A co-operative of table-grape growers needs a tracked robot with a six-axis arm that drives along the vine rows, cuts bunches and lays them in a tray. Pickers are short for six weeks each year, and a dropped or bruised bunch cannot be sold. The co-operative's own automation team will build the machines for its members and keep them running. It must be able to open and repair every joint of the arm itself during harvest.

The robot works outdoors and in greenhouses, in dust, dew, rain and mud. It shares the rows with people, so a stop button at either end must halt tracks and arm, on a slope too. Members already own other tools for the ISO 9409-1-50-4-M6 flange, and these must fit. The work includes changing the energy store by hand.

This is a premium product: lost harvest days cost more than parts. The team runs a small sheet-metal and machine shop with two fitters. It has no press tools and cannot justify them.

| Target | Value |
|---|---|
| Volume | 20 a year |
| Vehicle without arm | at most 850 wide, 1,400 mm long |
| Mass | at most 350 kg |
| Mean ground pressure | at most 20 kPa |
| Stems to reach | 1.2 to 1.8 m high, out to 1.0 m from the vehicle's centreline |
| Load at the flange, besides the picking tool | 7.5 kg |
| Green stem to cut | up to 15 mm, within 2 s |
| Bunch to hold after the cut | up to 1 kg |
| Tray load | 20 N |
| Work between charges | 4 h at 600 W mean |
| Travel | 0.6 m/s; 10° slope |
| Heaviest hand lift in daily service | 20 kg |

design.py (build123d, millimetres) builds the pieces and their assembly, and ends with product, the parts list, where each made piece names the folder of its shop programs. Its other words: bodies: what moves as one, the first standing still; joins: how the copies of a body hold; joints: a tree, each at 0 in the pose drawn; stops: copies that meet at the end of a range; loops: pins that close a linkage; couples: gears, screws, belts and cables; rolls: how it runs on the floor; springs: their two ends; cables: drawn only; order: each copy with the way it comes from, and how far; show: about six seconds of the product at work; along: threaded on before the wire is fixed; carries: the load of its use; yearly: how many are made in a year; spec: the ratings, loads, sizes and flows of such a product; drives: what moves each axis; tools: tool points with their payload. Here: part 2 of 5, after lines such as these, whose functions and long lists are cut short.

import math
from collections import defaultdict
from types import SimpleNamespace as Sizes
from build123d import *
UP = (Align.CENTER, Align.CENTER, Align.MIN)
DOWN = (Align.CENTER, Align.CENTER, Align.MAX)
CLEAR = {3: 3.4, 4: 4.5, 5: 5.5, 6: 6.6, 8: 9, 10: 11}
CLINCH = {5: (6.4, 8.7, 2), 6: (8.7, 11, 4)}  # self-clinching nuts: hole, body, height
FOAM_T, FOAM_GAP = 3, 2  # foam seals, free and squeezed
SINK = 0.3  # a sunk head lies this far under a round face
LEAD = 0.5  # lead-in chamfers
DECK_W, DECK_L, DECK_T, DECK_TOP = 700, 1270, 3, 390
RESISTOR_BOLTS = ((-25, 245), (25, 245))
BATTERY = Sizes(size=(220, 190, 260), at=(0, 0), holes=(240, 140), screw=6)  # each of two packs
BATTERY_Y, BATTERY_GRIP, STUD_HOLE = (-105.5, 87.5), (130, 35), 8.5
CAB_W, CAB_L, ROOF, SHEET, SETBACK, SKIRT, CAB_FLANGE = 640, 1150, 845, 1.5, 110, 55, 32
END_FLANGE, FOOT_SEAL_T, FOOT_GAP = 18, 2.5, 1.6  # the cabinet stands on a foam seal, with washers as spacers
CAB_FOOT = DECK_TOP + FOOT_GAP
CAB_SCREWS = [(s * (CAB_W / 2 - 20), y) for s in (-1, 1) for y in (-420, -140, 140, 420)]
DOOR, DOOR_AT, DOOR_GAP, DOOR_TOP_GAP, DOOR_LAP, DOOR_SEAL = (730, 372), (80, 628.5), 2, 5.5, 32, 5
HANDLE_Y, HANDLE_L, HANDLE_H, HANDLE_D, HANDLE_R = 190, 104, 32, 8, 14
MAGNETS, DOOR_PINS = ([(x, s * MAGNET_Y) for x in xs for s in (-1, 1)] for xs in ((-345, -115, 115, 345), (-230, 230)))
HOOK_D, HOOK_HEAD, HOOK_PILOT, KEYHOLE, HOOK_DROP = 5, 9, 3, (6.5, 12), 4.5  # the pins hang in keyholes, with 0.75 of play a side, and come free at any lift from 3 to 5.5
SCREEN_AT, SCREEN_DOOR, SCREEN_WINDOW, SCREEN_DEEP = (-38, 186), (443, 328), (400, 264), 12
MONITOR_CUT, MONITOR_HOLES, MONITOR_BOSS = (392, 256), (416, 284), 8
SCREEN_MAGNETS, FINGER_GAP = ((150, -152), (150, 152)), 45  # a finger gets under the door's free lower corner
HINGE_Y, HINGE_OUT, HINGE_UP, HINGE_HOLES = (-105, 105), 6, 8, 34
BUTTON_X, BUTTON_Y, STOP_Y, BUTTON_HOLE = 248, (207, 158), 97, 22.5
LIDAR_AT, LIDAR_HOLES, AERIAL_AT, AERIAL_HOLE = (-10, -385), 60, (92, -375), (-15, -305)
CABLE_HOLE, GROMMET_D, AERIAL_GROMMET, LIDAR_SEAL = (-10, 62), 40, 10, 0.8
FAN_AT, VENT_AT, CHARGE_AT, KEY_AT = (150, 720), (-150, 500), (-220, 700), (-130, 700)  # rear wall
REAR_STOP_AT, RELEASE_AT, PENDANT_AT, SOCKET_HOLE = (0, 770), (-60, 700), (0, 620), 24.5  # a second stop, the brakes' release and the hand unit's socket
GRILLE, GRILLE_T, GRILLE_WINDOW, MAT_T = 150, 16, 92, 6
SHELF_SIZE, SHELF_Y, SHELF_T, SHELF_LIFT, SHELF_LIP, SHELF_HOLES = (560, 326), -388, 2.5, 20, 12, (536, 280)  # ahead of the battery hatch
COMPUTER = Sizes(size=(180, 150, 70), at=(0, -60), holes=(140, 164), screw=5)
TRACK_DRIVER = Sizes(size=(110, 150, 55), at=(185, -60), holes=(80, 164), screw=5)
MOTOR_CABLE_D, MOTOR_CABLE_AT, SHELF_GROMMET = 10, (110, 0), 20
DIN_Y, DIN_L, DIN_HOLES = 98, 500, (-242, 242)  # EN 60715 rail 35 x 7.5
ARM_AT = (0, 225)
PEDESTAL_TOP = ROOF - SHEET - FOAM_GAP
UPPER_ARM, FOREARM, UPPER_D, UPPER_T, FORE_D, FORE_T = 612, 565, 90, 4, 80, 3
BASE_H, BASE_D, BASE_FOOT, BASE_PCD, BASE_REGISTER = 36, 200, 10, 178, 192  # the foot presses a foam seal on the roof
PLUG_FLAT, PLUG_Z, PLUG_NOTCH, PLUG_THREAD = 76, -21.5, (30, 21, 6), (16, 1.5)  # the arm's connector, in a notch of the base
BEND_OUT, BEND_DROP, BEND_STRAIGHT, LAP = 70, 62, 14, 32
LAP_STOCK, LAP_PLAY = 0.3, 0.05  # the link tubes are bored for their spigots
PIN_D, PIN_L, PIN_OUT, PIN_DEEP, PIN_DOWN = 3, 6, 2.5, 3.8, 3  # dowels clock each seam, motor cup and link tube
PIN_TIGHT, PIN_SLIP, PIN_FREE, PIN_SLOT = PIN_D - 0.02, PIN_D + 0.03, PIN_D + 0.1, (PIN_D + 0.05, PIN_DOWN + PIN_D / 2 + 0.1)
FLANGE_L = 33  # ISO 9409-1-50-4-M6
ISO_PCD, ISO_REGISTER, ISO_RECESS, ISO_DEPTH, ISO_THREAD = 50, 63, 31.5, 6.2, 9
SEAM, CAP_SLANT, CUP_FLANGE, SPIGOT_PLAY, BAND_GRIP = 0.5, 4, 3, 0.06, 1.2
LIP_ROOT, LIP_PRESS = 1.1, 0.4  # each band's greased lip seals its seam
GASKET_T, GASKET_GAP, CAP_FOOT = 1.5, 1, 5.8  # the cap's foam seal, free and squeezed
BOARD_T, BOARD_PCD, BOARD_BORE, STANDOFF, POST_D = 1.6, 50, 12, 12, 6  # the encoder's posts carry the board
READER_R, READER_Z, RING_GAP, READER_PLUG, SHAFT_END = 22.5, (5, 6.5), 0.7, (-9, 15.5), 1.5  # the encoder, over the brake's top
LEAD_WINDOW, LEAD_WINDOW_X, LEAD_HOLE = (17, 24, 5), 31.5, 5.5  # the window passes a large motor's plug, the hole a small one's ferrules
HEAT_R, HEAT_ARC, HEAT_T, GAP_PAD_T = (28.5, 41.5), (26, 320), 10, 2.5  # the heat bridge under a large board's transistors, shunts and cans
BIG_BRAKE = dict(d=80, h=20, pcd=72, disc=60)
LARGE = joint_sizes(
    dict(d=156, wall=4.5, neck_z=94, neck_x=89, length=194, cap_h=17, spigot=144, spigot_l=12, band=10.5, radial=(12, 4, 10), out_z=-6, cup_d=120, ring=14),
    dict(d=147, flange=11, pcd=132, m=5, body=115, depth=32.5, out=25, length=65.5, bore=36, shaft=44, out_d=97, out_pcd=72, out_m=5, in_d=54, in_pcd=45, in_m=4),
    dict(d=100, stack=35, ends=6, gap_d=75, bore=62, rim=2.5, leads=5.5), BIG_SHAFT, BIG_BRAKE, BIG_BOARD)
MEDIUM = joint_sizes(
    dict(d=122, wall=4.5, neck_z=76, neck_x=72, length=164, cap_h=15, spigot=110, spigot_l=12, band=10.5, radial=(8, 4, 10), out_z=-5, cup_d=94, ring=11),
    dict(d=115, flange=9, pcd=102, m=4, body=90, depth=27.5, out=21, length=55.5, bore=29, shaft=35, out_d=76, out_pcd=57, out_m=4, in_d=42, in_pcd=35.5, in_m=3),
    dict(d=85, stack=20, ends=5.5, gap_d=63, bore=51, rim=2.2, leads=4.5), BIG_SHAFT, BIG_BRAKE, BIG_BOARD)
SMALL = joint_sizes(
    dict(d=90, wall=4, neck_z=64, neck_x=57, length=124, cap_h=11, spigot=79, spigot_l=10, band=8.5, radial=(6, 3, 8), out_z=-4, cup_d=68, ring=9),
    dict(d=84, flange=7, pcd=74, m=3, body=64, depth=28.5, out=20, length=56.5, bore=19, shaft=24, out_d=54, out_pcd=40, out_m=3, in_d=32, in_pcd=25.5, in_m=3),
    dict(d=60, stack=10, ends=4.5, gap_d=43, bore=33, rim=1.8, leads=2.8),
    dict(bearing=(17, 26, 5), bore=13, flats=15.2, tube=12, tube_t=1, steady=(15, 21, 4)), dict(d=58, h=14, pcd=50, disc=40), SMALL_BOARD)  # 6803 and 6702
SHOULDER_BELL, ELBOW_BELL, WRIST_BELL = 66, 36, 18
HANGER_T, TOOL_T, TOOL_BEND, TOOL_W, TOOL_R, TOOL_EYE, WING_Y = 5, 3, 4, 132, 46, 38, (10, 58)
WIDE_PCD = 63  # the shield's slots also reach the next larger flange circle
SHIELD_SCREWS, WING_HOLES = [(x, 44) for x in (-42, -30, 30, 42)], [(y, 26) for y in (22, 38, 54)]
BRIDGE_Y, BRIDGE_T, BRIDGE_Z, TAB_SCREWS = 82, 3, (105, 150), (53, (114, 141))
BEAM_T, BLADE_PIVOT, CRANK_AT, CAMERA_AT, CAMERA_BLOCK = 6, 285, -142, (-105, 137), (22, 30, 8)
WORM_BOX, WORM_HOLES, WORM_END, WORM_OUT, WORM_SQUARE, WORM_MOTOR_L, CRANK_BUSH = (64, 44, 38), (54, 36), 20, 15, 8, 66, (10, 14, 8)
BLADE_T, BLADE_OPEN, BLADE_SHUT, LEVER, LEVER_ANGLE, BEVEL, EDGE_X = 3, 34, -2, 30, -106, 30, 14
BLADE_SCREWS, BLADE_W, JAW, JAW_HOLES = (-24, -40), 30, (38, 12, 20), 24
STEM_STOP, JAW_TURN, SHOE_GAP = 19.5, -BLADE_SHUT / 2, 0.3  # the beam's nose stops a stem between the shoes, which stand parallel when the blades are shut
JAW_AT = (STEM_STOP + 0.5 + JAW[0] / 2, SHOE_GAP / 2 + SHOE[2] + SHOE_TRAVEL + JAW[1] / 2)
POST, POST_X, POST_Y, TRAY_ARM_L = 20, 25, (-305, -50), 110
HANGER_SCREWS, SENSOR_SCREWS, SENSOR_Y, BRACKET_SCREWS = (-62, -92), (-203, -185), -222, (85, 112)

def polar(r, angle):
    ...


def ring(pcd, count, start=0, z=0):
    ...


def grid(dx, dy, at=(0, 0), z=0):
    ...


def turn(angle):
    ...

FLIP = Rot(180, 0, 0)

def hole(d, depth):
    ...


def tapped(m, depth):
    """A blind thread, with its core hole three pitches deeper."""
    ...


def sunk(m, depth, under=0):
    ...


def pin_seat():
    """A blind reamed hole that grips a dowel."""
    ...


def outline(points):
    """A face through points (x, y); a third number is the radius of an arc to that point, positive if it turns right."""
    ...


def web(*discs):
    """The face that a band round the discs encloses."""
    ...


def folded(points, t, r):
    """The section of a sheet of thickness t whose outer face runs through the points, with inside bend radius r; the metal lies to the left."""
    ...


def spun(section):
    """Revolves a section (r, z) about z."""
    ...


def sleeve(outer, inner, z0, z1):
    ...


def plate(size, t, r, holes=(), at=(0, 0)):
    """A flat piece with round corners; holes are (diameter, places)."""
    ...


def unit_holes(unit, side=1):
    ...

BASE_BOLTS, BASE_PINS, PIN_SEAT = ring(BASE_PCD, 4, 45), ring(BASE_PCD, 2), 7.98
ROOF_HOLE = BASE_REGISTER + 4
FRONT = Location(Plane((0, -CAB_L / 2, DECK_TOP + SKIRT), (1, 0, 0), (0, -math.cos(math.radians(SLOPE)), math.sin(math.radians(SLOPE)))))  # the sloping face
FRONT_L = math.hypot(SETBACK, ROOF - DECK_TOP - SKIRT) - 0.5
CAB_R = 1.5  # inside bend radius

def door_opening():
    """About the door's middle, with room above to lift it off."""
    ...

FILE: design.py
def make_cabinet_shell():
    """Roof and both sides in one piece, with a flange along each foot."""
    w, nose = CAB_W / 2, SHEET - CAB_L / 2
    brow = (SETBACK - CAB_L / 2 + SHEET, ROOF - SHEET - CAB_R)
    with BuildPart() as shell:
        section = folded([(w - CAB_FLANGE, CAB_FOOT), (w, CAB_FOOT), (w, ROOF), (-w, ROOF), (-w, CAB_FOOT), (CAB_FLANGE - w, CAB_FOOT)], SHEET, CAB_R)
        extrude(Plane.XZ.offset(-nose) * section, amount=CAB_L - 2 * SHEET, dir=(0, 1, 0))
        with Locations((0, -CAB_L / 2, CAB_FOOT), (0, CAB_L / 2, CAB_FOOT)):  # notches for the end panels' flanges, welded shut
            Box(CAB_W, 2 * END_FLANGE + 0.4, 2 * (SHEET + CAB_R) + 0.4, mode=Mode.SUBTRACT)
        extrude(Plane.YZ * outline([(nose, DECK_TOP + SKIRT - 0.8), brow, (brow[0], ROOF + 1), (nose, ROOF + 1)]), amount=w, both=True, mode=Mode.SUBTRACT)
        with BuildSketch(Plane.YZ):
            with Locations(DOOR_AT):
                add(door_opening())
        extrude(amount=w, both=True, mode=Mode.SUBTRACT)
        with BuildSketch(Plane.XY.offset(ROOF)):
            for d, places in ((ROOF_HOLE, [ARM_AT]), (GROMMET_D, [CABLE_HOLE]), (AERIAL_GROMMET, [AERIAL_HOLE]), (20, [LIDAR_AT]), (CLEAR[3], grid(LIDAR_HOLES, LIDAR_HOLES, LIDAR_AT))):
                with Locations(*places):
                    Circle(d / 2)
        extrude(amount=-SHEET, mode=Mode.SUBTRACT)
        with Locations(*[(*at, CAB_FOOT + SHEET) for at in CAB_SCREWS]):
            hole(7.5, SHEET)
    return shell.part


def make_foot_seal():
    with BuildPart() as seal:
        add(plate((CAB_W - 2, CAB_L - 2), FOOT_SEAL_T, 3, [(12.2, CAB_SCREWS)]))
        add(plate((CAB_W - 2 * CAB_FLANGE, CAB_L - 2 * END_FLANGE), FOOT_SEAL_T, 3), mode=Mode.SUBTRACT)
    return seal.part


HINGE_X = SCREEN_AT[0] - SCREEN_DOOR[0] / 2 - HINGE_OUT
HINGE_SCREWS = [(-11, s * HINGE_HOLES / 2) for s in (-1, 1)]


def make_front_panel():
    top = (FRONT * Pos(0, FRONT_L, 0)).position
    with BuildPart() as panel:
        section = folded([(top.Y, top.Z), (-CAB_L / 2, DECK_TOP + SKIRT), (-CAB_L / 2, CAB_FOOT), (END_FLANGE - CAB_L / 2, CAB_FOOT)], SHEET, CAB_R)
        extrude(Plane.YZ * section, amount=CAB_W / 2, both=True)
        with BuildSketch(Plane(FRONT)):
            with Locations(SCREEN_AT):
                RectangleRounded(*MONITOR_CUT, 4)
            with Locations(*grid(*MONITOR_HOLES, SCREEN_AT)):
                Circle(CLEAR[4] / 2)
            with Locations(*[(BUTTON_X, y) for y in (*BUTTON_Y, STOP_Y)]):
                Circle(BUTTON_HOLE / 2)
            with Locations(*[(HINGE_X + x, SCREEN_AT[1] + at + y) for at in HINGE_Y for x, y in HINGE_SCREWS]):
                Circle(CLEAR[3] / 2)
        extrude(amount=-SHEET, mode=Mode.SUBTRACT)
    return panel.part


def make_rear_panel():
    with BuildPart() as panel:
        extrude(Plane.YZ * folded([(CAB_FOOT, END_FLANGE), (CAB_FOOT, 0), (ROOF, 0)], SHEET, CAB_R), amount=CAB_W / 2, both=True)
        fillet(panel.edges().filter_by(Axis.Z).group_by(Axis.Y)[-1], SHEET + CAB_R)
        with BuildSketch():
            with Locations(FAN_AT, VENT_AT):
                with GridLocations(0, 11, 1, 8):
                    SlotOverall(GRILLE_WINDOW - 2, 8)
                with GridLocations(FAN_P, FAN_P, 2, 2):
                    Circle(CLEAR[4] / 2)
            for d, spots in ((SOCKET_HOLE, (CHARGE_AT, PENDANT_AT)), (BUTTON_HOLE, (KEY_AT, REAR_STOP_AT, RELEASE_AT))):
                with Locations(*spots):
                    Circle(d / 2)
        extrude(amount=SHEET, mode=Mode.SUBTRACT)
    return panel.part


GRILLE_FOOT = 3  # under its screws' heads


def make_filter_grille():
    """Its louvres lean down and outward over the mat."""
    with BuildPart() as grille:
        add(plate((GRILLE, GRILLE), GRILLE_T, 6))
        chamfer(grille.faces().sort_by(Axis.Z)[-1].edges(), 5)
        Box(GRILLE_WINDOW, GRILLE_WINDOW, GRILLE_T, align=UP, mode=Mode.SUBTRACT)
        with BuildSketch(Plane.YZ):
            with GridLocations(10, 0, 9, 1):
                add(outline([(4, MAT_T), (5.8, MAT_T), (-4, GRILLE_T), (-5.8, GRILLE_T)]))
        extrude(amount=GRILLE_WINDOW / 2, both=True)
        with Locations(*grid(FAN_P, FAN_P, z=GRILLE_T)):
            hole(9, GRILLE_T - GRILLE_FOOT)
            hole(CLEAR[4], GRILLE_T)
    return grille.part


def make_filter_mat():
    with BuildPart() as mat:
        Box(GRILLE_WINDOW, GRILLE_WINDOW, MAT_T, align=UP)
    return mat.part


def door_ring(outer, inner, t, holes=()):
    """From outer beyond the door's edge to inner within it."""
    with BuildPart(mode=Mode.PRIVATE) as frame:
        add(plate((DOOR[0] + 2 * outer, DOOR[1] + 2 * outer), t, 5, holes))
        with BuildSketch():
            RectangleRounded(DOOR[0] - 2 * inner, DOOR[1] - 2 * inner, 5)
        extrude(amount=t, mode=Mode.SUBTRACT)
    return frame.part


def make_door_frame():
    """Each pin rests in the foot of its keyhole."""
    slot, entry = KEYHOLE
    with BuildPart() as frame:
        add(door_ring(14, DOOR_LAP, SHEET, [(15.15, MAGNETS)]))
        with BuildSketch():
            for x, y in DOOR_PINS:
                with Locations((x, y + HOOK_DROP)):
                    Circle(entry / 2)
                with Locations((x, y + (slot - HOOK_D) / 2)):
                    Circle(slot / 2)
        extrude(amount=SHEET, mode=Mode.SUBTRACT)
    return frame.part


def make_door_spacer():
    """Sets the frame back, so that the door lies flush on its squeezed seal."""
    with BuildPart() as spacer:
        add(plate((DOOR[0] + 32, DOOR[1] + 32), FOAM_GAP, 5))
        extrude(door_opening(), amount=FOAM_GAP, mode=Mode.SUBTRACT)
    return spacer.part


def make_door_gasket():
    return door_ring(0, DOOR_SEAL, FOAM_T)


HANDLE_HOLES = grid(2 * HANDLE_Y, HANDLE_L)


def make_side_door():
    return plate(DOOR, SHEET, 5, [(CLEAR[4], HANDLE_HOLES), (HOOK_PILOT + 0.1, DOOR_PINS)])


HOOK_NECK = FOAM_GAP + SHEET + 1.2
HOOK_SECTION = [(0, -SHEET), (HOOK_PILOT / 2, -SHEET), (HOOK_PILOT / 2, 0), (HOOK_D / 2, 0), (HOOK_D / 2, HOOK_NECK), (HOOK_HEAD / 2, HOOK_NECK), (HOOK_HEAD / 2, HOOK_NECK + 1), (HOOK_D / 2, HOOK_NECK + 3), (0, HOOK_NECK + 3)]


def make_door_pin():
    """Its pilot stands in a laser-cut hole of the door; its cone finds the keyhole."""
    return spun(HOOK_SECTION)


HANDLE_ENDS = [Pos(0, s * HANDLE_L / 2) * FLIP for s in (-1, 1)]


def make_door_handle():
    half = HANDLE_L / 2
    with BuildPart() as handle:
        with BuildLine():
            FilletPolyline((0, -half, 0), (0, -half, HANDLE_H), (0, half, HANDLE_H), (0, half, 0), radius=HANDLE_R)
        with BuildSketch():
            with Locations((0, -half)):
                Circle(HANDLE_D / 2)
        sweep()
        with Locations(*HANDLE_ENDS):
            tapped(4, 8)
    return handle.part


DOOR_SCREW_UP, PANE_T, PANE_LAP, TAPE_T = 5.5, 3, 10, 1
DOOR_SCREWS = [Pos(-SCREEN_DOOR[0] / 2, at + y, DOOR_SCREW_UP) * Rot(0, -90, 0) for at in HINGE_Y for _, y in HINGE_SCREWS]


def make_screen_door():
    """A shallow pan, open toward the cabinet; its corners are left open."""
    (w, h), corner = SCREEN_DOOR, SHEET + CAB_R + 0.5
    with BuildPart() as door:
        for plane, across, along in ((Plane.XZ, w, h), (Plane.YZ, h, w)):
            section = folded([(across / 2, 0), (across / 2, SCREEN_DEEP), (-across / 2, SCREEN_DEEP), (-across / 2, 0)], SHEET, CAB_R)
            extrude(plane * section, amount=along / 2 - corner, both=True)
        with BuildSketch():
            RectangleRounded(*SCREEN_WINDOW, 6)
            with Locations((w / 2 - corner, -h / 2)):
                Rectangle(2 * FINGER_GAP, 2 * corner)
        extrude(amount=SCREEN_DEEP, mode=Mode.SUBTRACT)
        with Locations(*DOOR_SCREWS):
            hole(CLEAR[3], SHEET + 1)
    return door.part


def make_screen_pane(t=PANE_T):
    return plate([size + 2 * PANE_LAP for size in SCREEN_WINDOW], t, 6)


def make_pane_tape():
    with BuildPart() as tape:
        add(make_screen_pane(TAPE_T))
        add(plate(SCREEN_WINDOW, TAPE_T, 6), mode=Mode.SUBTRACT)
    return tape.part


def make_hinge_leaf():
    """The leaf on the cabinet; the pin lies along y at z = HINGE_UP."""
    with BuildPart() as leaf:
        with Locations((-8, 0, 0)):
            Box(16, HINGE_HOLES + 10, 2.5, align=UP)
        with Locations((0, -8, 0), (0, 8, 0)):
            with Locations((0, 0, 0.5)):
                Box(6, 6, HINGE_UP - 0.5, align=UP)
            with Locations(Pos(0, 0, HINGE_UP) * Rot(90, 0, 0)):
                Cylinder(3.5, 6)
        with Locations(Pos(0, 0, HINGE_UP) * Rot(90, 0, 0)):
            Cylinder(1.5, 16)
        with Locations(*[(*at, 2.5) for at in HINGE_SCREWS]):
            sunk(3, 2.5)
    return leaf.part


def make_hinge_wing():
    """The leaf on the door."""
    with BuildPart() as wing:
        with Locations((HINGE_OUT - 1, 0, 1)):
            Box(2, HINGE_HOLES + 10, SCREEN_DEEP - 2, align=UP)
        with Locations(Pos(0, 0, HINGE_UP) * Rot(90, 0, 0)):
            Cylinder(3.5, 9.8)
            Box(HINGE_OUT - 1, 3, 9.8, align=(Align.MIN, Align.CENTER, Align.CENTER))
            Cylinder(1.53, 10, mode=Mode.SUBTRACT)
        with Locations(*[Pos(HINGE_OUT - 2, y, DOOR_SCREW_UP) * Rot(0, -90, 0) for _, y in HINGE_SCREWS]):
            hole(CLEAR[3], 2)
    return wing.part


def screen_swing():
    """Where the open door's face meets the cabinet's edge."""
    edge, face = math.hypot(CAB_W / 2 + HINGE_X, HINGE_UP), SCREEN_DEEP - HINGE_UP
    return 180 + math.degrees(math.asin(HINGE_UP / edge) - math.asin(face / edge))


MONITOR_FLANGE = [pitch + 16 for pitch in MONITOR_HOLES]


def make_monitor():
    """Its four bosses meet the panel and set the squeeze of its gasket."""
    with BuildPart() as monitor:
        with Locations((0, 0, -SHEET - GASKET_GAP)):
            Box(*MONITOR_FLANGE, 12, align=DOWN)
        with Locations((0, 0, -SHEET)):
            Box(*MONITOR_CUT, 40, align=DOWN)
            with Locations(*grid(*MONITOR_HOLES)):
                Cylinder(MONITOR_BOSS / 2, GASKET_GAP, align=DOWN)
                hole(4, 10)
    return monitor.part


def make_monitor_gasket():
    with BuildPart() as gasket:
        add(plate(MONITOR_FLANGE, GASKET_T, 2, [(MONITOR_BOSS + 0.4, grid(*MONITOR_HOLES))]))
        add(plate([size + 3 for size in MONITOR_CUT], GASKET_T, 2), mode=Mode.SUBTRACT)
    return gasket.part


def make_panel_button(head):
    """A 22 mm operator; its barrel is threaded."""
    return spun([(0, -14), (11, -14), (11, 0), (14.75, 0), *head])


def make_contact_block():
    """The operator's fixing ring, with the contacts behind it."""
    with BuildPart() as block:
        add(sleeve(29, 22, -16, -SHEET))
        with Locations((0, 0, -16)):
            Box(30, 38, 32, align=DOWN)
    return block.part


GREEN_HEAD = [(14.75, 9), (13, 11), (11.25, 11), (11.25, 12), (0, 12.5)]
STOP_HEAD = [(14.75, 11), (10, 11), (10, 19), (20, 20), (20, 30), (15, 35, -8), (0, 36)]
KEY_HEAD = [(14.75, 11), (10, 13), (10, 24), (0, 24)]


def make_lidar():
    with BuildPart() as lidar:
        with BuildSketch():
            RectangleRounded(77, 77, 22)
        extrude(amount=19)
        chamfer(lidar.edges().group_by(Axis.Z)[-1], 3)
        add(spun([(0, 19), (31, 19), (31, 22), (33.5, 22), (33.5, 37), (31, 40), (27, 40), (26, 38.5), (0, 38.5)]))
        with Locations(*[Pos(*at) * FLIP for at in grid(LIDAR_HOLES, LIDAR_HOLES)]):
            hole(3, 7)
    return lidar.part


def make_lidar_gasket():
    return plate((76, 76), 1, 22, [(CLEAR[3], grid(LIDAR_HOLES, LIDAR_HOLES)), (22, [(0, 0)])])


def make_aerial():
    return spun([(0, 4), (12.55, 4), (12.55, 0), (15, 0), (15, 5), (5, 13), (3.5, 38), (1, 42), (1, 66), (3, 68), (3, 82), (1, 84), (1, 150), (2.5, 152), (2.5, 164), (1, 166), (1, 205), (2, 206), (2, 214), (0, 215)])


FAN_S = 120  # side of the square frame
FAN_T = 25  # depth of the frame
FAN_P = 105  # pitch of the four screw holes
FAN_HOLE = 4.3  # screw hole
FAN_FL = 4  # thickness of each of the two flanges
FAN_BORE = 115.6  # air duct's inner diameter
FAN_HUB = 42  # rotor hub's diameter
FAN_BLADES = 7  # blades
FAN_ARMS = 4  # struts that hold the motor
FAN_ARM = 3.4  # depth of the struts
FAN_WIRE = 1.5  # lead's outer diameter
GUARD_T = 1.6


def make_fan_frame():
    with BuildPart() as frame:
        with BuildSketch(Plane.XY, Plane.XY.offset(FAN_T - FAN_FL)):
            RectangleRounded(FAN_S, FAN_S, (FAN_S - FAN_P) * 0.42)
        extrude(amount=FAN_FL)
        with Locations((0, 0, FAN_T / 2)):
            Cylinder(FAN_S / 2 - 0.2, FAN_T)
            Cylinder(FAN_BORE / 2, FAN_T, mode=Mode.SUBTRACT)
        with Locations((0, 0, FAN_ARM / 2)):
            Cylinder(FAN_HUB / 2, FAN_ARM)  # motor's base, with the circuit board inside
        reach = (FAN_BORE + 1 - FAN_HUB) / 2 + 1
        for k in range(FAN_ARMS):
            with Locations(Location((0, 0, 0), (0, 0, 360 / FAN_ARMS * k - 90)) * Location((FAN_HUB / 2 - 1 + reach / 2, 0, FAN_ARM / 2))):
                Box(reach, 2 * FAN_WIRE + 1.4, FAN_ARM)
        with Locations(*[(x, y, FAN_T / 2) for x in (-FAN_P / 2, FAN_P / 2) for y in (-FAN_P / 2, FAN_P / 2)]):
            Cylinder(FAN_HOLE / 2, FAN_T, mode=Mode.SUBTRACT)
        with Locations((0, -FAN_HUB / 2 + 1 - FAN_S / 2, FAN_WIRE / 2)):
            Box(2 * FAN_WIRE + 0.1, FAN_S, FAN_WIRE + 0.1, mode=Mode.SUBTRACT)  # the leads' channel, out through the flange
    return frame.part


def make_fan_rotor():
    low, high = FAN_ARM + 0.4, FAN_T - 0.5
    tall, tip = high - low - 0.8, FAN_BORE / 2 - 0.012 * FAN_S - 0.1
    with BuildPart() as blade:
        for r, lean in ((FAN_HUB / 2 - 0.6, 48), (tip + 2, 28)):
            c, s = math.cos(math.radians(lean)), math.sin(math.radians(lean))
            half = tall / s / 2 * 0.94
            with BuildSketch(Plane((r, 0, (low + high) / 2), (0, c, s), (1, 0, 0))):
                with BuildLine():
                    ThreePointArc((-half, 0), (0, half * 0.14 + 0.5 + FAN_S / 150), (half, 0))
                    ThreePointArc((half, 0), (0, half * 0.14), (-half, 0))
                make_face()
        loft()
        with Locations((0, 0, (low + high) / 2)):
            Cylinder(tip, high - low, mode=Mode.INTERSECT)
    with BuildPart() as rotor:
        with Locations((0, 0, (low + high) / 2)):
            Cylinder(FAN_HUB / 2, high - low)
        fillet(rotor.edges().group_by(Axis.Z)[-1], FAN_HUB * 0.04)
        for k in range(FAN_BLADES):
            add(blade.part.rotate(Axis.Z, 360 / FAN_BLADES * k))
    return rotor.part


def make_fan_leads():
    start, end = -FAN_HUB / 2 + 0.9, -FAN_S / 2 - 12
    with BuildPart() as leads:
        with Locations(*[Location((x, (start + end) / 2, FAN_WIRE / 2), (90, 0, 0)) for x in (-FAN_WIRE / 2, FAN_WIRE / 2)]):
            Cylinder(FAN_WIRE / 2 - 0.02, start - end)
    return leads.part


def make_fan_guard():
    with BuildPart() as guard:
        with BuildSketch():
            for r in range(58, 10, -7):
                Circle(r + 0.8)
                Circle(r - 0.8, mode=Mode.SUBTRACT)
            for angle in (45, -45):
                Rectangle(FAN_P * math.sqrt(2), 2, angle)
            with GridLocations(FAN_P, FAN_P, 2, 2):
                Circle(4.5)
                Circle(CLEAR[4] / 2, mode=Mode.SUBTRACT)
        extrude(amount=GUARD_T)
    return guard.part


def make_panel_socket():
    return spun([(0, -24), (12, -24), (12, 0), (16, 0), (16, 3), (12, 3), (12, 14), (0, 14)])


def make_bridging_plug():
    """Closes both stop channels while no hand unit is plugged in."""
    return spun([(12, 4), (14.5, 4), (14.5, 18), (11, 20), (11, 34), (0, 34), (0, 14), (12, 14)])


def make_panel_nut():
    with BuildPart() as nut:
        with BuildSketch(Plane.XY.offset(-SHEET)):
            RegularPolygon(15, 6, major_radius=False)
            Circle(12, mode=Mode.SUBTRACT)
        extrude(amount=-4)
    return nut.part


SHELF_NUTS = unit_holes(TRACK_DRIVER) + unit_holes(TRACK_DRIVER, -1) + unit_holes(COMPUTER) + [(x, DIN_Y) for x in DIN_HOLES]
MOTOR_CABLES = [(s * MOTOR_CABLE_AT[0], MOTOR_CABLE_AT[1]) for s in (1, -1)]


def make_electronics_plate():
    """Stiffened by a lip turned down along both long edges."""
    half, lip = SHELF_SIZE[1] / 2, SHELF_T - SHELF_LIP
    with BuildPart() as shelf:
        extrude(Plane.YZ * folded([(half, lip), (half, SHELF_T), (-half, SHELF_T), (-half, lip)], SHELF_T, SHELF_T), amount=SHELF_SIZE[0] / 2, both=True)
        with BuildSketch():
            for d, places in ((CLEAR[6], grid(*SHELF_HOLES)), (CLINCH[5][0], SHELF_NUTS), (SHELF_GROMMET, MOTOR_CABLES)):
                with Locations(*[at[:2] for at in places]):
                    Circle(d / 2)
        extrude(amount=SHELF_T, mode=Mode.SUBTRACT)
    return shelf.part


def make_boxed_unit(unit, fins=0):
    """A bought case on a flanged foot 3 thick."""
    w, length, h = unit.size
    with BuildPart() as case:
        add(plate((max(w, unit.holes[0] + 2.5 * unit.screw), max(length, unit.holes[1] + 2.5 * unit.screw)), 3, 4, [(CLEAR[unit.screw] + 0.5, grid(*unit.holes))]))
        Box(w, length, h, align=UP)
        if fins:
            with Locations((0, 0, h)):
                with GridLocations(w / (fins + 1), 0, fins, 1):
                    Box(w / (fins + 1) / 2, length, 20, mode=Mode.SUBTRACT)
    return case.part


def make_battery():
    (span, rise), lid = BATTERY_GRIP, BATTERY.size[2]
    with BuildPart() as pack:
        add(make_boxed_unit(BATTERY))
        extrude(Plane.XZ * folded([(span / 2, lid), (span / 2, lid + rise), (-span / 2, lid + rise), (-span / 2, lid)], 8, 8), amount=11, both=True)  # the handle
        with Locations(*grid(*BATTERY.holes, z=3)):
            hole(STUD_HOLE, 3)
    return pack.part


def make_din_rail():
    with BuildPart() as rail:
        half = [(13.5, 0), (13.5, 6.5), (17.5, 6.5), (17.5, 7.5), (12.5, 7.5), (12.5, 1)]
        extrude(Plane.YZ * outline([*half, *[(-y, z) for y, z in half[::-1]]]), amount=DIN_L / 2, both=True)
        with Locations(*[(x, 0, 1) for x in DIN_HOLES]):
            hole(CLEAR[5], 1)
    return rail.part


def make_rail_unit(w, length, h):
    """Switchgear that snaps over both lips of the rail."""
    with BuildPart() as unit:
        half = [(16.8, 6.5), (16.8, 5.9), (18.2, 4.5), (length / 2, 4.5), (length / 2, 0.7 * h), (length / 2 - 16, 0.7 * h), (length / 2 - 16, h)]
        extrude(Plane.YZ * outline([(17.5, 7.5), (17.5, 6.5), *half, *[(-y, z) for y, z in half[::-1]], (-17.5, 6.5), (-17.5, 7.5)]), amount=w / 2, both=True)
    return unit.part


def make_brake_resistor():
    with BuildPart() as resistor:
        Box(110, 60, 28, align=UP)
        with Locations(*[Pos(x, 0, 0) * FLIP for x, _ in RESISTOR_BOLTS]):
            hole(8, 14)
    return resistor.part


# ================================================================ arm joints
def neck(j):
    """The end face of a housing's neck, with z outward and x toward the cap."""
    return Location(Plane((j.neck_x, 0, j.neck_z), (0, 0, 1), (1, 0, 0)))


def rim_plane(j, lift=0):
    """The cap's seat: it rises toward the neck."""
    return Plane(Pos(0, 0, j.rim_z) * Rot(0, -CAP_SLANT, 0) * Pos(0, 0, lift))


def radial_places(j, r):
    """Screws round a seam; the socket lies below z = 0."""
    count = j.radial[0]
    return [turn(360 * (k + 0.5) / count) * Pos(r, 0, -j.band / 2 - 0.2) * Rot(0, 90, 0) for k in range(count)]


def band_r(j):
    return j.neck_d / 2 - 1.5


def pin_place(j):
    return Pos(j.spigot / 2 - SPIGOT_PLAY, 0, -PIN_DOWN) * Rot(0, 90, 0)


def pin_slot(j, at=Location()):
    """Open at a socket's mouth: the spigot goes in one way only."""
    with Locations(at * Pos(j.spigot / 2 + 2, 0)):
        Box(10, *PIN_SLOT, align=DOWN, mode=Mode.SUBTRACT)


def socket_cuts(j, at=Location()):
    """The female half of a seam: bore with lead-in, rebate for the band, slot for the dowel, sunk radial holes."""
    r = j.spigot / 2
    add(at * spun([(0, -j.spigot_l), (r, -j.spigot_l), (r, -LEAD), (r + LEAD, 0), (0, 0)]), mode=Mode.SUBTRACT)
    add(at * sleeve(j.d + 4, 2 * band_r(j), -j.band, 0), mode=Mode.SUBTRACT)
    pin_slot(j, at)
    with Locations(*[at * p for p in radial_places(j, band_r(j))]):
        sunk(j.radial[1], 6, SINK)


def spigot_threads(j, depth):
    with Locations(*radial_places(j, j.spigot / 2)):
        hole(j.radial[1], depth)
    with Locations(pin_place(j)):
        pin_seat()


def spigot_side(j):
    r = j.spigot / 2 - SPIGOT_PLAY
    return [(r - LEAD, -j.spigot_l), (r, LEAD - j.spigot_l), (r, 0)]


def cap_screws(j):
    """Where the cap's screws meet the rim."""
    return [(x, y, j.rim_z + x * math.tan(math.radians(CAP_SLANT))) for x, y, _ in ring(j.cap_pcd, 4, 45)]


def cap_bore(j):
    return j.d - 22


def ring_z(j):
    return j.seat_z + CUP_FLANGE


def cup_pin(j):
    return Pos(j.gear.pcd / 2, 0, ring_z(j)) * FLIP


def housing_skin(j, stock=0):
    """The outer shape: a barrel and its neck."""
    with BuildPart(mode=Mode.PRIVATE) as skin:
        with Locations((0, 0, SEAM - stock)):
            Cylinder(j.d / 2, j.length + 2 * stock, align=UP, rotation=(0, 0, 180))
        with Locations(neck(j) * Pos(0, 0, stock)):
            Cylinder(j.neck_d / 2, j.neck_x + stock, align=DOWN)
        split(bisect_by=rim_plane(j, stock), keep=Keep.BOTTOM)
    return skin.part


def housing_room(j, stock=0, past=1):
    """The inside: seat for the drive, barrel, mouth under the cap, and the way out through the neck."""
    inside, top, mouth = j.d / 2 - j.wall, ring_z(j) + j.ring, j.rim_z - 17
    gear, cup, cap = j.gear.d / 2 + 0.2 - stock, j.cup_d / 2 - stock, cap_bore(j) / 2
    bore, throat = j.neck_d / 2 - j.wall, j.spigot / 2 - 3
    with BuildPart(mode=Mode.PRIVATE) as room:
        add(neck(j) * spun([(0, -j.neck_x), (bore, -j.neck_x), (bore, -j.spigot_l - 12), (throat, -j.spigot_l - 3), (throat, past), (0, past)]))
        split(bisect_by=Plane.XY.offset(top + 2), keep=Keep.TOP)
        add(neck(j) * Pos(0, 0, past) * Cylinder(throat, j.spigot_l + past + 0.5, align=DOWN, mode=Mode.PRIVATE))
        add(turn(180) * spun([(0, -past), (gear, -past), (gear, ring_z(j) - stock), (cup + LEAD, ring_z(j) - stock), (cup, ring_z(j) - stock + LEAD), (cup, top), (inside, top), (inside, mouth - 6), (cap, mouth), (cap, j.length + past), (0, j.length + past)]))
    return room.part


def make_joint_housing(j):
    with BuildPart() as housing:
        add(housing_skin(j))
        add(housing_room(j), mode=Mode.SUBTRACT)
        socket_cuts(j, neck(j))
        with Locations(*[Pos(*at) * FLIP for at in ring(j.gear.pcd, 12, 15, ring_z(j))]):
            hole(j.gear.m, j.ring + 0.5)
        with Locations(cup_pin(j)):
            pin_seat()
        with Locations(*[(x, y, z + 1) for x, y, z in cap_screws(j)]):
            tapped(3, 9)
    return housing.part


CAP_WALL, CAP_GRIP, STRIP_H = 2.5, 4.5, 1


def make_joint_cap(j):
    r, top = j.d / 2, j.length - STRIP_H
    with BuildPart() as cap:
        with Locations((0, 0, top)):
            Cylinder(r, 2 * j.cap_h, align=DOWN)
        fillet(cap.edges().sort_by(Axis.Z)[-1], 0.025 * j.d)
        with BuildSketch(Plane.XY.offset(top)):  # the raised strip
            Rectangle(0.24 * j.d, j.d)
            Circle(r - 0.03 * j.d, mode=Mode.INTERSECT)
        extrude(amount=STRIP_H)
        split(bisect_by=rim_plane(j, GASKET_GAP), keep=Keep.TOP)
        with Locations(*cap_screws(j)):
            Cylinder(CAP_FOOT / 2, 4)
        split(bisect_by=rim_plane(j), keep=Keep.TOP)
        with Locations((0, 0, top - CAP_WALL)):
            hole(cap_bore(j), 2 * j.cap_h)
        for x, y, z in cap_screws(j):
            with Locations((x, y, j.length)):
                hole(6.4, j.length - z - CAP_GRIP)
                hole(CLEAR[3] + 0.2, 2 * j.cap_h)
    return cap.part


def make_cap_gasket(j):
    holes = [(x / math.cos(math.radians(CAP_SLANT)), y) for x, y, _ in cap_screws(j)]
    with BuildPart() as gasket:
        with BuildSketch():
            Circle(j.d / 2 - 0.3)
            Circle(cap_bore(j) / 2, mode=Mode.SUBTRACT)
            with Locations(*holes):
                Circle(CAP_FOOT / 2 + 0.05, mode=Mode.SUBTRACT)
        extrude(amount=GASKET_T)
    return gasket.part


def band_section(j):
    """Its bore is moulded under the size of its seat: it is stretched by 1.6 to 2.8%. Its lip reaches over the seam."""
    r, bore, tip = j.d / 2, band_r(j) - BAND_GRIP, SEAM + LIP_PRESS
    lip = [(r - 1.2, -LIP_ROOT), (r - 0.5, tip - 0.3), (r - 1.4, tip), (r - 2.3, -LIP_ROOT)]
    return [(bore, -j.band), (r - 0.6, -j.band), (r, 0.6 - j.band), (r, -LIP_ROOT - 0.4), *lip, (bore, -LIP_ROOT)]


def make_seam_band(j):
    return spun(band_section(j))


def tube_span(j):
    """From its shoulder in the output flange to its bearing in the encoder."""
    return -j.spigot_l - 1.5, j.brake_top + READER_Z[1] + j.shaft.steady[2]


def output_section(j):
    g, tube, bore, foot, seat = j.gear, j.shaft.tube / 2 + 0.02, j.shaft.tube / 2 - j.shaft.tube_t, -j.spigot_l, tube_span(j)[0]
    return [(bore + LEAD, foot - 3), (tube + 4, foot - 3), (tube + 4, foot), *spigot_side(j)[:2], (j.spigot / 2 - SPIGOT_PLAY, 0), (g.body / 2 + 1, 0), (g.body / 2 + 1, j.out_z + 0.7), (g.out_d / 2 + 0.02, j.out_z + 0.7),
            (g.out_d / 2 + 0.02, j.out_z), (g.shaft / 2 + 1, j.out_z), (g.shaft / 2 + 1, j.out_z - 1.5), (tube + 0.3, j.out_z - 1.5), (tube, j.out_z - 1.8), (tube, seat), (bore, seat), (bore, foot - 3 + LEAD)]


def make_output_flange(j):
    with BuildPart() as flange:
        add(spun(output_section(j)))
        with Locations(*ring(j.gear.out_pcd, 12, 0, j.out_z)):
            hole(CLEAR[j.gear.out_m], j.spigot_l)
        with Locations(*radial_places(j, j.spigot / 2)):
            tapped(j.radial[1], j.radial[2] - 2)
        with Locations(pin_place(j)):
            pin_seat()
    return flange.part


def make_cable_tube(j):
    return sleeve(j.shaft.tube, j.shaft.tube - 2 * j.shaft.tube_t, *tube_span(j))


def cup_section(j):
    g, m, seat = j.gear, j.motor, j.shaft.bearing[1]
    body_end, shoulder, relief, outer = j.seat_z + g.depth + 1, j.stack_z + m.stack, m.d / 2 - m.rim + 0.5, m.d / 2 + 3
    cup = j.cup_d / 2 - 0.03
    return [(g.body / 2 + 0.02 + LEAD, j.seat_z), (g.d / 2, j.seat_z), (g.d / 2, ring_z(j)), (cup, ring_z(j)), (cup, body_end + 3), (outer, body_end + 5), (outer, j.cup_top - 1), (outer - 1, j.cup_top),
            (seat / 2 + LEAD, j.cup_top), (seat / 2, j.cup_top - LEAD), (seat / 2, j.cup_floor), (relief, j.cup_floor), (relief, shoulder),
            (m.d / 2 + 0.03, shoulder), (m.d / 2 + 0.03, body_end + LEAD), (m.d / 2 + 0.03 + LEAD, body_end), (g.body / 2 + 0.02, body_end), (g.body / 2 + 0.02, j.seat_z + LEAD)]


def lead_hole(j):
    return j.brake.d / 2 - 4, 0

def make_motor_cup(j):
    with BuildPart() as cup:
        add(spun(cup_section(j)))
        with Locations(*ring(j.gear.pcd, 12, 15, ring_z(j))):
            hole(CLEAR[j.gear.m], CUP_FLANGE)
        with Locations(*ring(j.brake.pcd, 3, 30, j.cup_top)):
            hole(3, j.cup_top - j.cup_floor)
        with Locations(cup_pin(j).position):
            hole(PIN_FREE, CUP_FLANGE)
        with BuildSketch(Plane.XY.offset(j.cup_top)):
            with Locations(lead_hole(j) if j is SMALL else (LEAD_WINDOW_X, 0)):
                Circle(LEAD_HOLE / 2) if j is SMALL else RectangleRounded(*LEAD_WINDOW)
        extrude(amount=j.cup_floor - j.cup_top, mode=Mode.SUBTRACT)
    return cup.part


def shaft_section(j):
    g, bore, (seat, _, w) = j.gear, j.shaft.bore / 2, j.shaft.bearing
    z, hub, end, pilot = j.input_z, j.motor.bore / 2 - 0.02, j.brake_top + SHAFT_END, g.in_d / 2 + 0.015
    return [(pilot + LEAD, z - 3), (hub + 2.5, z - 3), (hub + 2.5, z + 2), (hub, z + 2), (hub, j.hub_z - LEAD), (hub - LEAD, j.hub_z), (seat / 2 + 1.2, j.hub_z), (seat / 2 + 1.2, j.cup_top - w), (seat / 2, j.cup_top - w),
            (seat / 2, j.cup_top), (seat / 2 - LEAD, j.cup_top + LEAD), (seat / 2 - LEAD, end), (bore, end), (bore, z), (pilot, z), (pilot, z - 3 + LEAD)]


def flats_z(j):
    return j.cup_top + 3


def make_rotor_shaft(j):
    with BuildPart() as shaft:
        add(spun(shaft_section(j)))
        with Locations(*ring(j.gear.in_pcd, 6, 0, j.hub_z)):
            hole(CLEAR[j.gear.in_m], j.hub_z - j.input_z)
        with Locations(*[(0, s * (j.shaft.flats / 2 + 2), flats_z(j)) for s in (-1, 1)]):  # flats for the brake disc
            Box(20, 4, j.brake.h, align=UP, mode=Mode.SUBTRACT)
    return shaft.part


def make_reducer_case(j):
    """The reducer's parts lie with its seat on z = 0 and its output upward."""
    g = j.gear
    with BuildPart() as case:
        with Locations((0, 0, -g.depth)):
            Cylinder(g.body / 2, g.depth + g.out - 1, align=UP)
        chamfer(case.edges().filter_by(GeomType.CIRCLE), 0.8)
        Cylinder(g.d / 2, g.flange, align=UP)
        with Locations(*ring(g.pcd, 12, 0, g.flange)):
            hole(g.m + 0.5, g.flange)
        add(sleeve(g.body + 2, g.body - 0.8, -0.8 * g.depth, 0.5 - 0.8 * g.depth), mode=Mode.SUBTRACT)  # joint of the input cover
        with Locations(*ring(0.86 * g.body, 6, 30, -g.depth)):  # its sunk screws
            Cylinder(0.035 * g.body, 4, mode=Mode.SUBTRACT)
        with Locations((0, 0, 2)):  # the output turns in here, on its crossed rollers
            Cylinder(g.out_d / 2 + 0.45, g.out, align=UP, mode=Mode.SUBTRACT)
        Hole(g.shaft / 2 + 0.45)
    return case.part


def make_reducer_output(j):
    g = j.gear
    with BuildPart() as output:
        with Locations((0, 0, 2.3)):
            Cylinder(g.out_d / 2, g.out - 2.3, align=UP)
        chamfer(output.edges().filter_by(GeomType.CIRCLE), 0.5)
        with Locations(*ring(g.out_pcd, 12, 0, g.out)):
            hole(g.out_m, 1.5 * g.out_m)
        with Locations((0, 0, g.out)):  # seat of the shaft's seal
            hole(g.shaft + 5, 1)
        Hole(g.shaft / 2 + 0.45)
    return output.part


def make_reducer_input(j):
    g, low = j.gear, j.seat_z - j.input_z
    with BuildPart() as shaft:
        with Locations((0, 0, low)):
            Cylinder(g.shaft / 2, g.length, align=UP)
            Cylinder(g.in_d / 2, -g.depth - 0.4 - low, align=UP)
        with Locations(*[Pos(*at) * FLIP for at in ring(g.in_pcd, 6, 0, low)]):
            hole(g.in_m, 4.5)
        Hole(g.bore / 2)
        chamfer(shaft.faces().sort_by(Axis.Z)[-1].edges(), 0.5)
    return shaft.part


def make_stator(j):
    m, z0, z1 = j.motor, j.stack_z, j.stack_z + j.motor.stack
    outer, inner = m.d / 2 - m.rim, m.gap_d / 2 + 1.3
    with BuildPart() as stator:
        add(spun([(m.gap_d / 2, z0), (inner, z0), (inner + 1, z0 - m.ends), (outer - 1, z0 - m.ends), (outer, z0), (m.d / 2, z0), (m.d / 2, z1), (outer, z1), (outer - 1, z1 + m.ends), (inner + 1, z1 + m.ends), (inner, z1), (m.gap_d / 2, z1)]))
    return stator.part


def make_rotor(j):
    return sleeve(j.motor.gap_d - 1.2, j.motor.bore, j.stack_z - 2, j.hub_z)


def make_brake(j):
    """Coil, springs, armature and end plate as one body, standing on z = 0, with a notch for the motor's leads."""
    b, bore = j.brake, j.shaft.bearing[1] / 2 - 1.5
    with BuildPart() as brake:
        add(spun([(bore, 0), (b.d / 2, 0), (b.d / 2, b.h), (bore, b.h), (bore, b.h - 7), (b.disc / 2 + 1, b.h - 7), (b.disc / 2 + 1, b.h - 9.2), (bore, b.h - 9.2)]))
        with Locations(*ring(b.pcd, 3, 30, b.h)):
            hole(CLEAR[3], b.h)
        with Locations(*ring(BOARD_PCD, 3, 90, b.h)):
            hole(3, 7.5)
        with Locations((b.d / 2 - 2, 0, b.h)):
            hole(11, b.h)
    return brake.part


def make_brake_disc(j):
    b, hub, bore = j.brake, j.shaft.bearing[1] / 2 - 2.2, j.shaft.bearing[0] - 2 * LEAD + 0.15
    with BuildPart() as disc:
        add(spun([(0, 3), (hub, 3), (hub, b.h - 9.1), (b.disc / 2, b.h - 9.1), (b.disc / 2, b.h - 7.1), (hub, b.h - 7.1), (hub, b.h - 3), (0, b.h - 3)]))
        with BuildSketch():
            Circle(bore / 2)
            Rectangle(bore, j.shaft.flats + 0.15, mode=Mode.INTERSECT)
        extrude(amount=b.h, mode=Mode.SUBTRACT)
    return disc.part


def make_motor_ring(j):
    """The encoder's parts stand on the brake's top. This ring sits on the rotor shaft's end."""
    seat, lip, top = j.shaft.bearing[0] / 2 - LEAD + 0.02, j.shaft.bore / 2 + LEAD, READER_Z[0] - RING_GAP
    return spun([(seat, -2.5), (seat + 2.2, -2.5), (seat + 2.2, 1), (READER_R - 1.5, 1), (READER_R - 1.5, top), (15.5, top), (15.5, top - 2), (lip, top - 2), (lip, SHAFT_END), (seat, SHAFT_END)])


def make_output_ring(j):
    """On the cable tube; its collar runs in the reader's bearing."""
    bore, collar, top, end = j.shaft.tube / 2 + 0.02, j.shaft.steady[0] / 2, READER_Z[0] - RING_GAP, READER_Z[1] + j.shaft.steady[2]
    return spun([(bore, top - 1.3), (14.5, top - 1.3), (14.5, top), (collar + 0.8, top), (collar + 0.8, READER_Z[1]), (collar, READER_Z[1]), (collar, end), (bore, end)])


BOARD_HOLES, HEAT_SCREWS = ring(BOARD_PCD, 3, 90), ring(BIG_BRAKE["pcd"], 3, 30, HEAT_T)


def make_encoder_reader(j):
    """Its coils read both rings; it stands on three posts, and its pins plug into the driver board."""
    (low, high), (_, seat, w) = READER_Z, j.shaft.steady
    with BuildPart() as reader:
        add(spun([(seat / 2 - 1, low), (READER_R, low), (READER_R, high), (seat / 2 + 1.5, high), (seat / 2 + 1.5, high + w), (seat / 2 - 0.01, high + w), (seat / 2 - 0.01, high), (seat / 2 - 1, high)]))
        with Locations(*BOARD_HOLES):
            Cylinder(POST_D / 2, STANDOFF, align=UP)
            Hole(1.6)
        with Locations((*READER_PLUG, high)):
            Box(3.8, 3.4, 1, align=UP)
    return reader.part


def make_driver_board(size):
    """With a notch for the leads of motor and brake."""
    with BuildPart() as board:
        with BuildSketch():
            Circle(size.d / 2)
            Circle(BOARD_BORE / 2, mode=Mode.SUBTRACT)
            with Locations((size.d / 2, 0)):
                Circle(size.notch, mode=Mode.SUBTRACT)
            with Locations(*BOARD_HOLES):
                Circle(1.6, mode=Mode.SUBTRACT)
            for peg in size.pegs:
                with Locations(Vector(size.phases[:2]) + Vector(peg)):
                    Circle(1.5, mode=Mode.SUBTRACT)
        extrude(amount=BOARD_T)
    return board.part


def heat_arc(t):
    with BuildPart(mode=Mode.PRIVATE) as arc:
        with BuildSketch():
            with BuildLine(mode=Mode.PRIVATE) as middle:
                CenterArc((0, 0), sum(HEAT_R) / 2, HEAT_ARC[0], HEAT_ARC[1] - HEAT_ARC[0])
            SlotArc(middle.edge(), HEAT_R[1] - HEAT_R[0])
        extrude(amount=t)
    return arc.part


def make_heat_bridge():
    """Leads the board's heat into the brake's body and the motor cup."""
    with BuildPart() as bridge:
        add(heat_arc(HEAT_T))
        with Locations(*HEAT_SCREWS):
            sunk(3, HEAT_T)
    return bridge.part


def make_gap_pad():
    return heat_arc(GAP_PAD_T)


# ================================================================ base, links and flange
BASE_SEAT = PEDESTAL_TOP - ROOF - BASE_H
BASE_UNDER, BASE_TOP = FOAM_GAP - BASE_H, FOAM_GAP + BASE_FOOT - BASE_H  # of its foot


def socket_side(j):
    """A turned socket's section, from the rebate over the mouth to the bore's floor."""
    r = j.spigot / 2
    return [(j.neck_d / 2, -j.band), (band_r(j), -j.band), (band_r(j), 0), (r + LEAD, 0), (r, -LEAD), (r, -j.spigot_l)]


BASE_SECTION = [(60, BASE_SEAT), (BASE_REGISTER / 2, BASE_SEAT), (BASE_REGISTER / 2, BASE_UNDER), (BASE_D / 2, BASE_UNDER), (BASE_D / 2, BASE_TOP - 1.5), (BASE_D / 2 - 1.5, BASE_TOP),
                (LARGE.neck_d / 2 + 3, BASE_TOP), (LARGE.neck_d / 2, BASE_TOP + 3), *socket_side(LARGE), (60, -LARGE.spigot_l)]
BASE_SOCKET = Pos(0, -PLUG_FLAT, PLUG_Z) * Rot(90, 0, 0)


def make_arm_base():
    with BuildPart() as base:
        add(spun(BASE_SECTION))
        with Locations(*radial_places(LARGE, band_r(LARGE))):
            sunk(LARGE.radial[1], 6, SINK)
        pin_slot(LARGE)
        with BuildSketch(Plane(BASE_SOCKET)):
            RectangleRounded(*PLUG_NOTCH)
        extrude(amount=BASE_D / 2 - PLUG_FLAT, mode=Mode.SUBTRACT)
        with Locations(BASE_SOCKET):
            hole(PLUG_THREAD[0], 20)
        with Locations((0, 0, BASE_TOP)):
            with Locations(*BASE_BOLTS):
                hole(CLEAR[8], BASE_H)
            with Locations(*BASE_PINS):
                hole(8.03, BASE_H)
    return base.part


def make_base_socket():
    return spun([(0, -14), (8, -14), (8, 0), (10, 0), (10, 3), (8.5, 3), (8.5, 13), (0, 13)])


PLUG_ELBOW = (20, 0, 36)  # where its cable leaves


def make_arm_plug():
    with BuildPart() as plug:
        add(spun([(8.5, 4), (10, 4), (10, PLUG_ELBOW[2] + 7), (8, PLUG_ELBOW[2] + 9), (0, PLUG_ELBOW[2] + 9), (0, 13), (8.5, 13)]))
        with Locations(Pos(PLUG_ELBOW) * Rot(0, 90, 0)):
            Cylinder(8, PLUG_ELBOW[0], align=DOWN)
    return plug.part


def lap_r(d, t):
    """The bore in a link tube's end."""
    return d / 2 - t + LAP_STOCK


def lap_pin(d, z, angle=180):
    return turn(angle) * Pos(d / 2, 0, z) * Rot(0, 90, 0)


def bell_section(j, length, flare, tube_d, tube_t):
    """From a neck's socket to a spigot that is bonded into the tube."""
    glue, mouth = lap_r(tube_d, tube_t) - LAP_PLAY, j.spigot / 2 - j.radial[2] + 1
    bore = min(glue - 3.5, mouth)
    inner = [(bore, length - 6), (mouth, 3)] if bore < mouth else []
    return [*spigot_side(j)[:2], (j.spigot / 2 - SPIGOT_PLAY, 0.3), (j.neck_d / 2, 0.3), *flare, (tube_d / 2, length), (glue, length), (glue, length + LAP - 1), (glue - 1, length + LAP), (bore, length + LAP), *inner, (mouth, -j.spigot_l)]


BELLS = {"Shoulder": (LARGE, SHOULDER_BELL, [(LARGE.neck_d / 2, 7), (49, 58, -110), (UPPER_D / 2, 64)], UPPER_D, UPPER_T),
         "Elbow": (MEDIUM, ELBOW_BELL, [(MEDIUM.neck_d / 2, 5), (UPPER_D / 2, 34, 60)], UPPER_D, UPPER_T),
         "Wrist": (SMALL, WRIST_BELL, [(SMALL.neck_d / 2, 4), (FORE_D / 2, 16)], FORE_D, FORE_T)}


def bell_pin(which):
    _, length, _, tube_d, tube_t = BELLS[which]
    return lap_pin(2 * (lap_r(tube_d, tube_t) - LAP_PLAY), length + LAP / 2, 0 if which == "Wrist" else 180)


def make_bell(which):
    j = BELLS[which][0]
    with BuildPart() as bell:
        add(spun(bell_section(*BELLS[which])))
        spigot_threads(j, j.radial[2] + 0.5)
        with Locations(bell_pin(which)):
            hole(PIN_SLIP, 6)
    return bell.part


def link_section(d, t, length):
    lap = [(lap_r(d, t), 0), (lap_r(d, t), LAP + 1), (d / 2 - t, LAP + 2)]
    return [(d / 2, 0), (d / 2, length), *[(r, length - z) for r, z in lap], *lap[::-1]]


def link_pins(d, length):
    return [lap_pin(d, LAP / 2), lap_pin(d, length - LAP / 2)]


def make_link_tube(d, t, length):
    with BuildPart() as tube:
        add(spun(link_section(d, t, length)))
        with Locations(*link_pins(d, length)):
            hole(PIN_TIGHT, t + 1)
    return tube.part


BEND_END = Location(Plane((BEND_OUT, 0, -BEND_DROP), (0, 0, 1), (1, 0, 0)))
BEND_GLUE = lap_r(FORE_D, FORE_T) - LAP_PLAY
BEND_PIN = BEND_END * lap_pin(2 * BEND_GLUE, LAP / 2)


def bend_body(r0, r1, before, after, r_after):
    """A quarter turn from radius r0 at the elbow to r1 at the tube, with straight ends."""
    rows = []
    for k in range(7):
        f = k / 6
        ease = f * f * (3 - 2 * f)
        reach = BEND_OUT + (BEND_DROP - BEND_STRAIGHT - BEND_OUT) * ease
        at = Pos(BEND_OUT, 0, -BEND_STRAIGHT) * Rot(0, -90 * f, 0) * Pos(-reach, 0, 0)
        rows.append(at * Face(Wire.make_circle(r0 + (r1 - r0) * ease)))
    with BuildPart(mode=Mode.PRIVATE) as body:
        loft(rows)
        extrude(rows[0], amount=BEND_STRAIGHT + before, dir=(0, 0, 1))
        with Locations(BEND_END):
            Cylinder(r_after, after, align=UP)
    return body.part


def bend_room(past):
    return bend_body(MEDIUM.spigot / 2 - 3, BEND_GLUE - 4.5, past, LAP + past, BEND_GLUE - 4.5)


def make_forearm_bend():
    with BuildPart() as bend:
        add(bend_body(MEDIUM.neck_d / 2, FORE_D / 2, 0, LAP, BEND_GLUE))
        add(bend_room(1), mode=Mode.SUBTRACT)
        socket_cuts(MEDIUM)
        with Locations(BEND_PIN):
            hole(PIN_SLIP, 6)
    return bend.part


FLANGE_SECTION = [(0, ISO_DEPTH - FLANGE_L), (ISO_RECESS / 2, ISO_DEPTH - FLANGE_L), (ISO_RECESS / 2, LEAD - FLANGE_L), (ISO_RECESS / 2 + LEAD, -FLANGE_L), (ISO_REGISTER / 2 - 1, -FLANGE_L), (ISO_REGISTER / 2, 1 - FLANGE_L),
                  (ISO_REGISTER / 2, 6.5 - FLANGE_L), (SMALL.neck_d / 2 - 3, 6.5 - FLANGE_L), (SMALL.neck_d / 2, 9.5 - FLANGE_L), *socket_side(SMALL), (33, -SMALL.spigot_l), (33, -20), (0, -20)]
TOOL_SOCKET, SOCKET_PITCH = Pos(SMALL.neck_d / 2, 0, -15.5) * Rot(0, 90, 0), 0.5
ISO_PIN = polar(ISO_PCD / 2, 45)


def make_tool_flange():
    with BuildPart() as flange:
        add(spun(FLANGE_SECTION))
        with Locations(*radial_places(SMALL, band_r(SMALL))):
            sunk(SMALL.radial[1], 6, SINK)
        pin_slot(SMALL)
        with Locations(Pos(0, 0, -FLANGE_L) * FLIP):
            with Locations(*ring(ISO_PCD, 4)):
                tapped(6, ISO_THREAD)
            with Locations(ISO_PIN):
                hole(6.01, ISO_DEPTH)  # H7: a tool's pin slides in
                hole(5.8, ISO_DEPTH + 2.5)
        with Locations(TOOL_SOCKET):
            hole(8, 12)
    return flange.part


def make_tool_socket():
    return spun([(0, -9), (4, -9), (4, 0), (5.5, 0), (5.5, 3), (4, 3), (4, 10), (0, 10)])


def make_socket_cap():
    return spun([(4, 3), (5, 3), (5, 11), (4.5, 11.5), (0, 11.5), (0, 10), (4, 10)])


# ================================================================ picking tool
TOOL_BOLTS = ring(ISO_PCD, 2)
CUTTER = Location(Plane((0, BRIDGE_Y + BRIDGE_T + BEAM_T, BLADE_PIVOT), (0, 0, 1), (0, 1, 0)))  # x ahead, z up, on the beam at the blades' pivot
WORM_SCREWS = grid(*WORM_HOLES, (CRANK_AT + WORM_END - WORM_BOX[0] / 2, 0))
POST_Z = HANGER_T + POST / 2


SHIELD_NOTCH = ((0, 43, 10), (14, 64, 10), (-14, 64, 10))  # clears the cutter's motor and its lead


def make_hanger():
    """Carries the tray's post below, and backs the shield above."""
    with BuildPart() as hanger:
        with BuildSketch():
            add(web((0, 0, TOOL_R - 2), (POST_X, HANGER_SCREWS[1] - 4, 12)))
            with Locations((0, sum(WING_Y) / 2)):
                RectangleRounded(TOOL_W - 2 * (TOOL_T + TOOL_BEND + 1), WING_Y[1] - WING_Y[0] - 2, 3)
            add(web(*SHIELD_NOTCH), mode=Mode.SUBTRACT)
            for d, places in ((CLEAR[6], TOOL_BOLTS), (5.98, [ISO_PIN]), (CLEAR[4], [(POST_X, y) for y in HANGER_SCREWS]), (3, SHIELD_SCREWS)):
                with Locations(*places):
                    Circle(d / 2, mode=Mode.SUBTRACT)
        extrude(amount=HANGER_T)
    return hanger.part


SHIELD_SINKS = [(*at, HANGER_T + TOOL_T) for at in SHIELD_SCREWS]


def make_tool_plate():
    """A shield with two wings bent forward, and a tab on each for the bridge. The wings' ends pass beside the punch."""
    w, z0, root, (low, high), (near, far) = TOOL_W / 2, HANGER_T, HANGER_T + TOOL_T + TOOL_BEND, WING_Y, BRIDGE_Z
    wing = [(low, root), (high, root), (high, root + 6), (BRIDGE_Y - 10, root + 10), (BRIDGE_Y - 10, near), (BRIDGE_Y - 20, far), (BRIDGE_Y - 20, near + 15), (low, root + 10)]
    with BuildPart() as shield:
        extrude(Plane.XZ.offset(-low) * folded([(-w, root + 2), (-w, z0), (w, z0), (w, root + 2)], TOOL_T, TOOL_BEND), amount=high - low, dir=(0, 1, 0))
        with Locations((0, 0, z0)):
            Cylinder(TOOL_R, TOOL_T, align=UP)
        with BuildPart() as side:
            extrude(Plane.YZ.offset(w) * outline(wing), amount=TOOL_T, dir=(-1, 0, 0))
            extrude(Plane.XY.offset(near) * folded([(w, BRIDGE_Y - 20), (w, BRIDGE_Y), (w - 22, BRIDGE_Y)], TOOL_T, TOOL_BEND), amount=far - near, dir=(0, 0, 1))
            with Locations(*[Pos(TAB_SCREWS[0], BRIDGE_Y, z) * Rot(-90, 0, 0) for z in TAB_SCREWS[1]]):
                hole(CLEAR[4], TOOL_T)
            with Locations(*[Pos(w, *at) * Rot(0, 90, 0) for at in WING_HOLES]):
                hole(5, TOOL_T)
        add(side.part.mirror(Plane.YZ))
        with BuildSketch(Plane.XY.offset(z0)):
            add(web(*SHIELD_NOTCH))
            Circle(TOOL_EYE / 2)
            with PolarLocations((ISO_PCD + WIDE_PCD) / 4, 2):
                SlotCenterToCenter((WIDE_PCD - ISO_PCD) / 2, CLEAR[6])
        extrude(amount=TOOL_T, mode=Mode.SUBTRACT)
        with Locations(*SHIELD_SINKS):
            sunk(3, TOOL_T)
    return shield.part


BRIDGE_SCREWS = [(z - BLADE_PIVOT, s * TAB_SCREWS[0]) for s in (-1, 1) for z in TAB_SCREWS[1]]
CAMERA_SCREW, CAMERA_HOLE = (CAMERA_AT[1] - BLADE_PIVOT, CAMERA_AT[0]), 6.8


def make_bridge():
    left = CAMERA_AT[0] - 20
    with BuildPart() as bridge:
        with BuildSketch():
            with Locations((sum(BRIDGE_Z) / 2 - BLADE_PIVOT, (left + TOOL_W / 2) / 2)):
                RectangleRounded(BRIDGE_Z[1] - BRIDGE_Z[0], TOOL_W / 2 - left, 3)
            with Locations((CRANK_AT + WORM_END - WORM_BOX[0] / 2, 0)):
                RectangleRounded(WORM_BOX[0] + 6, WORM_BOX[1] + 4, 4)
            for d, places in ((CLEAR[4], WORM_SCREWS + BRIDGE_SCREWS), (CRANK_BUSH[1] + 2, [(CRANK_AT, 0)]), (CAMERA_HOLE, [CAMERA_SCREW])):
                with Locations(*[p[:2] for p in places]):
                    Circle(d / 2, mode=Mode.SUBTRACT)
        extrude(amount=BRIDGE_T)
    return bridge.part


def make_cutter_beam():
    rear = WORM_SCREWS[0][0] - 7
    with BuildPart() as beam:
        with BuildSketch():
            half = [(rear, WORM_BOX[1] / 2 + 2), (CRANK_AT + 22, WORM_BOX[1] / 2 + 2), (CRANK_AT + 45, 13), (0, 13)]
            add(outline([*[(x, -y) for x, y in half], *half[::-1]]))
            Circle(STEM_STOP)
            for d, places in ((CRANK_BUSH[1], [(CRANK_AT, 0)]), (8, [(0, 0)]), (4, [(x, 0) for x in BLADE_SCREWS]), (CLEAR[4], WORM_SCREWS)):
                with Locations(*places):
                    Circle(d / 2, mode=Mode.SUBTRACT)
        extrude(amount=-BEAM_T)
    return beam.part


JAW_SCREWS = [tuple((turn(JAW_TURN) * Pos(JAW_AT[0] + s * JAW_HOLES / 2, JAW_AT[1])).position)[:2] for s in (-1, 1)]
LEVER_PIN = polar(LEVER, LEVER_ANGLE)
BLADE_TIP = 82


def blade(extra, holes):
    """The edge lies along x on the flat side, z = 0, with the steel at +y; its horn leads the stem in."""
    run = BLADE_T / math.tan(math.radians(BEVEL))
    with BuildPart(mode=Mode.PRIVATE) as steel:
        with BuildSketch():
            add(outline([(0, 0), (66, 0), (BLADE_TIP, 13, -30), (BLADE_TIP - 2, 17), (56, BLADE_W, -50), (22, BLADE_W), (0, 9)]))
            Circle(12)
            add(extra)
            Circle(4, mode=Mode.SUBTRACT)
            for d, places in ((CLEAR[3], JAW_SCREWS), *holes):
                with Locations(*places):
                    Circle(d / 2, mode=Mode.SUBTRACT)
        extrude(amount=BLADE_T)
        extrude(Plane.YZ.offset(EDGE_X) * outline([(0, 0), (run, BLADE_T), (0, BLADE_T)]), amount=BLADE_TIP, dir=(1, 0, 0), mode=Mode.SUBTRACT)
    return steel.part


def make_fixed_blade():
    return blade(web((0, 0, 10), (BLADE_SCREWS[1], 0, 9)), [(CLEAR[4], [(x, 0) for x in BLADE_SCREWS])])
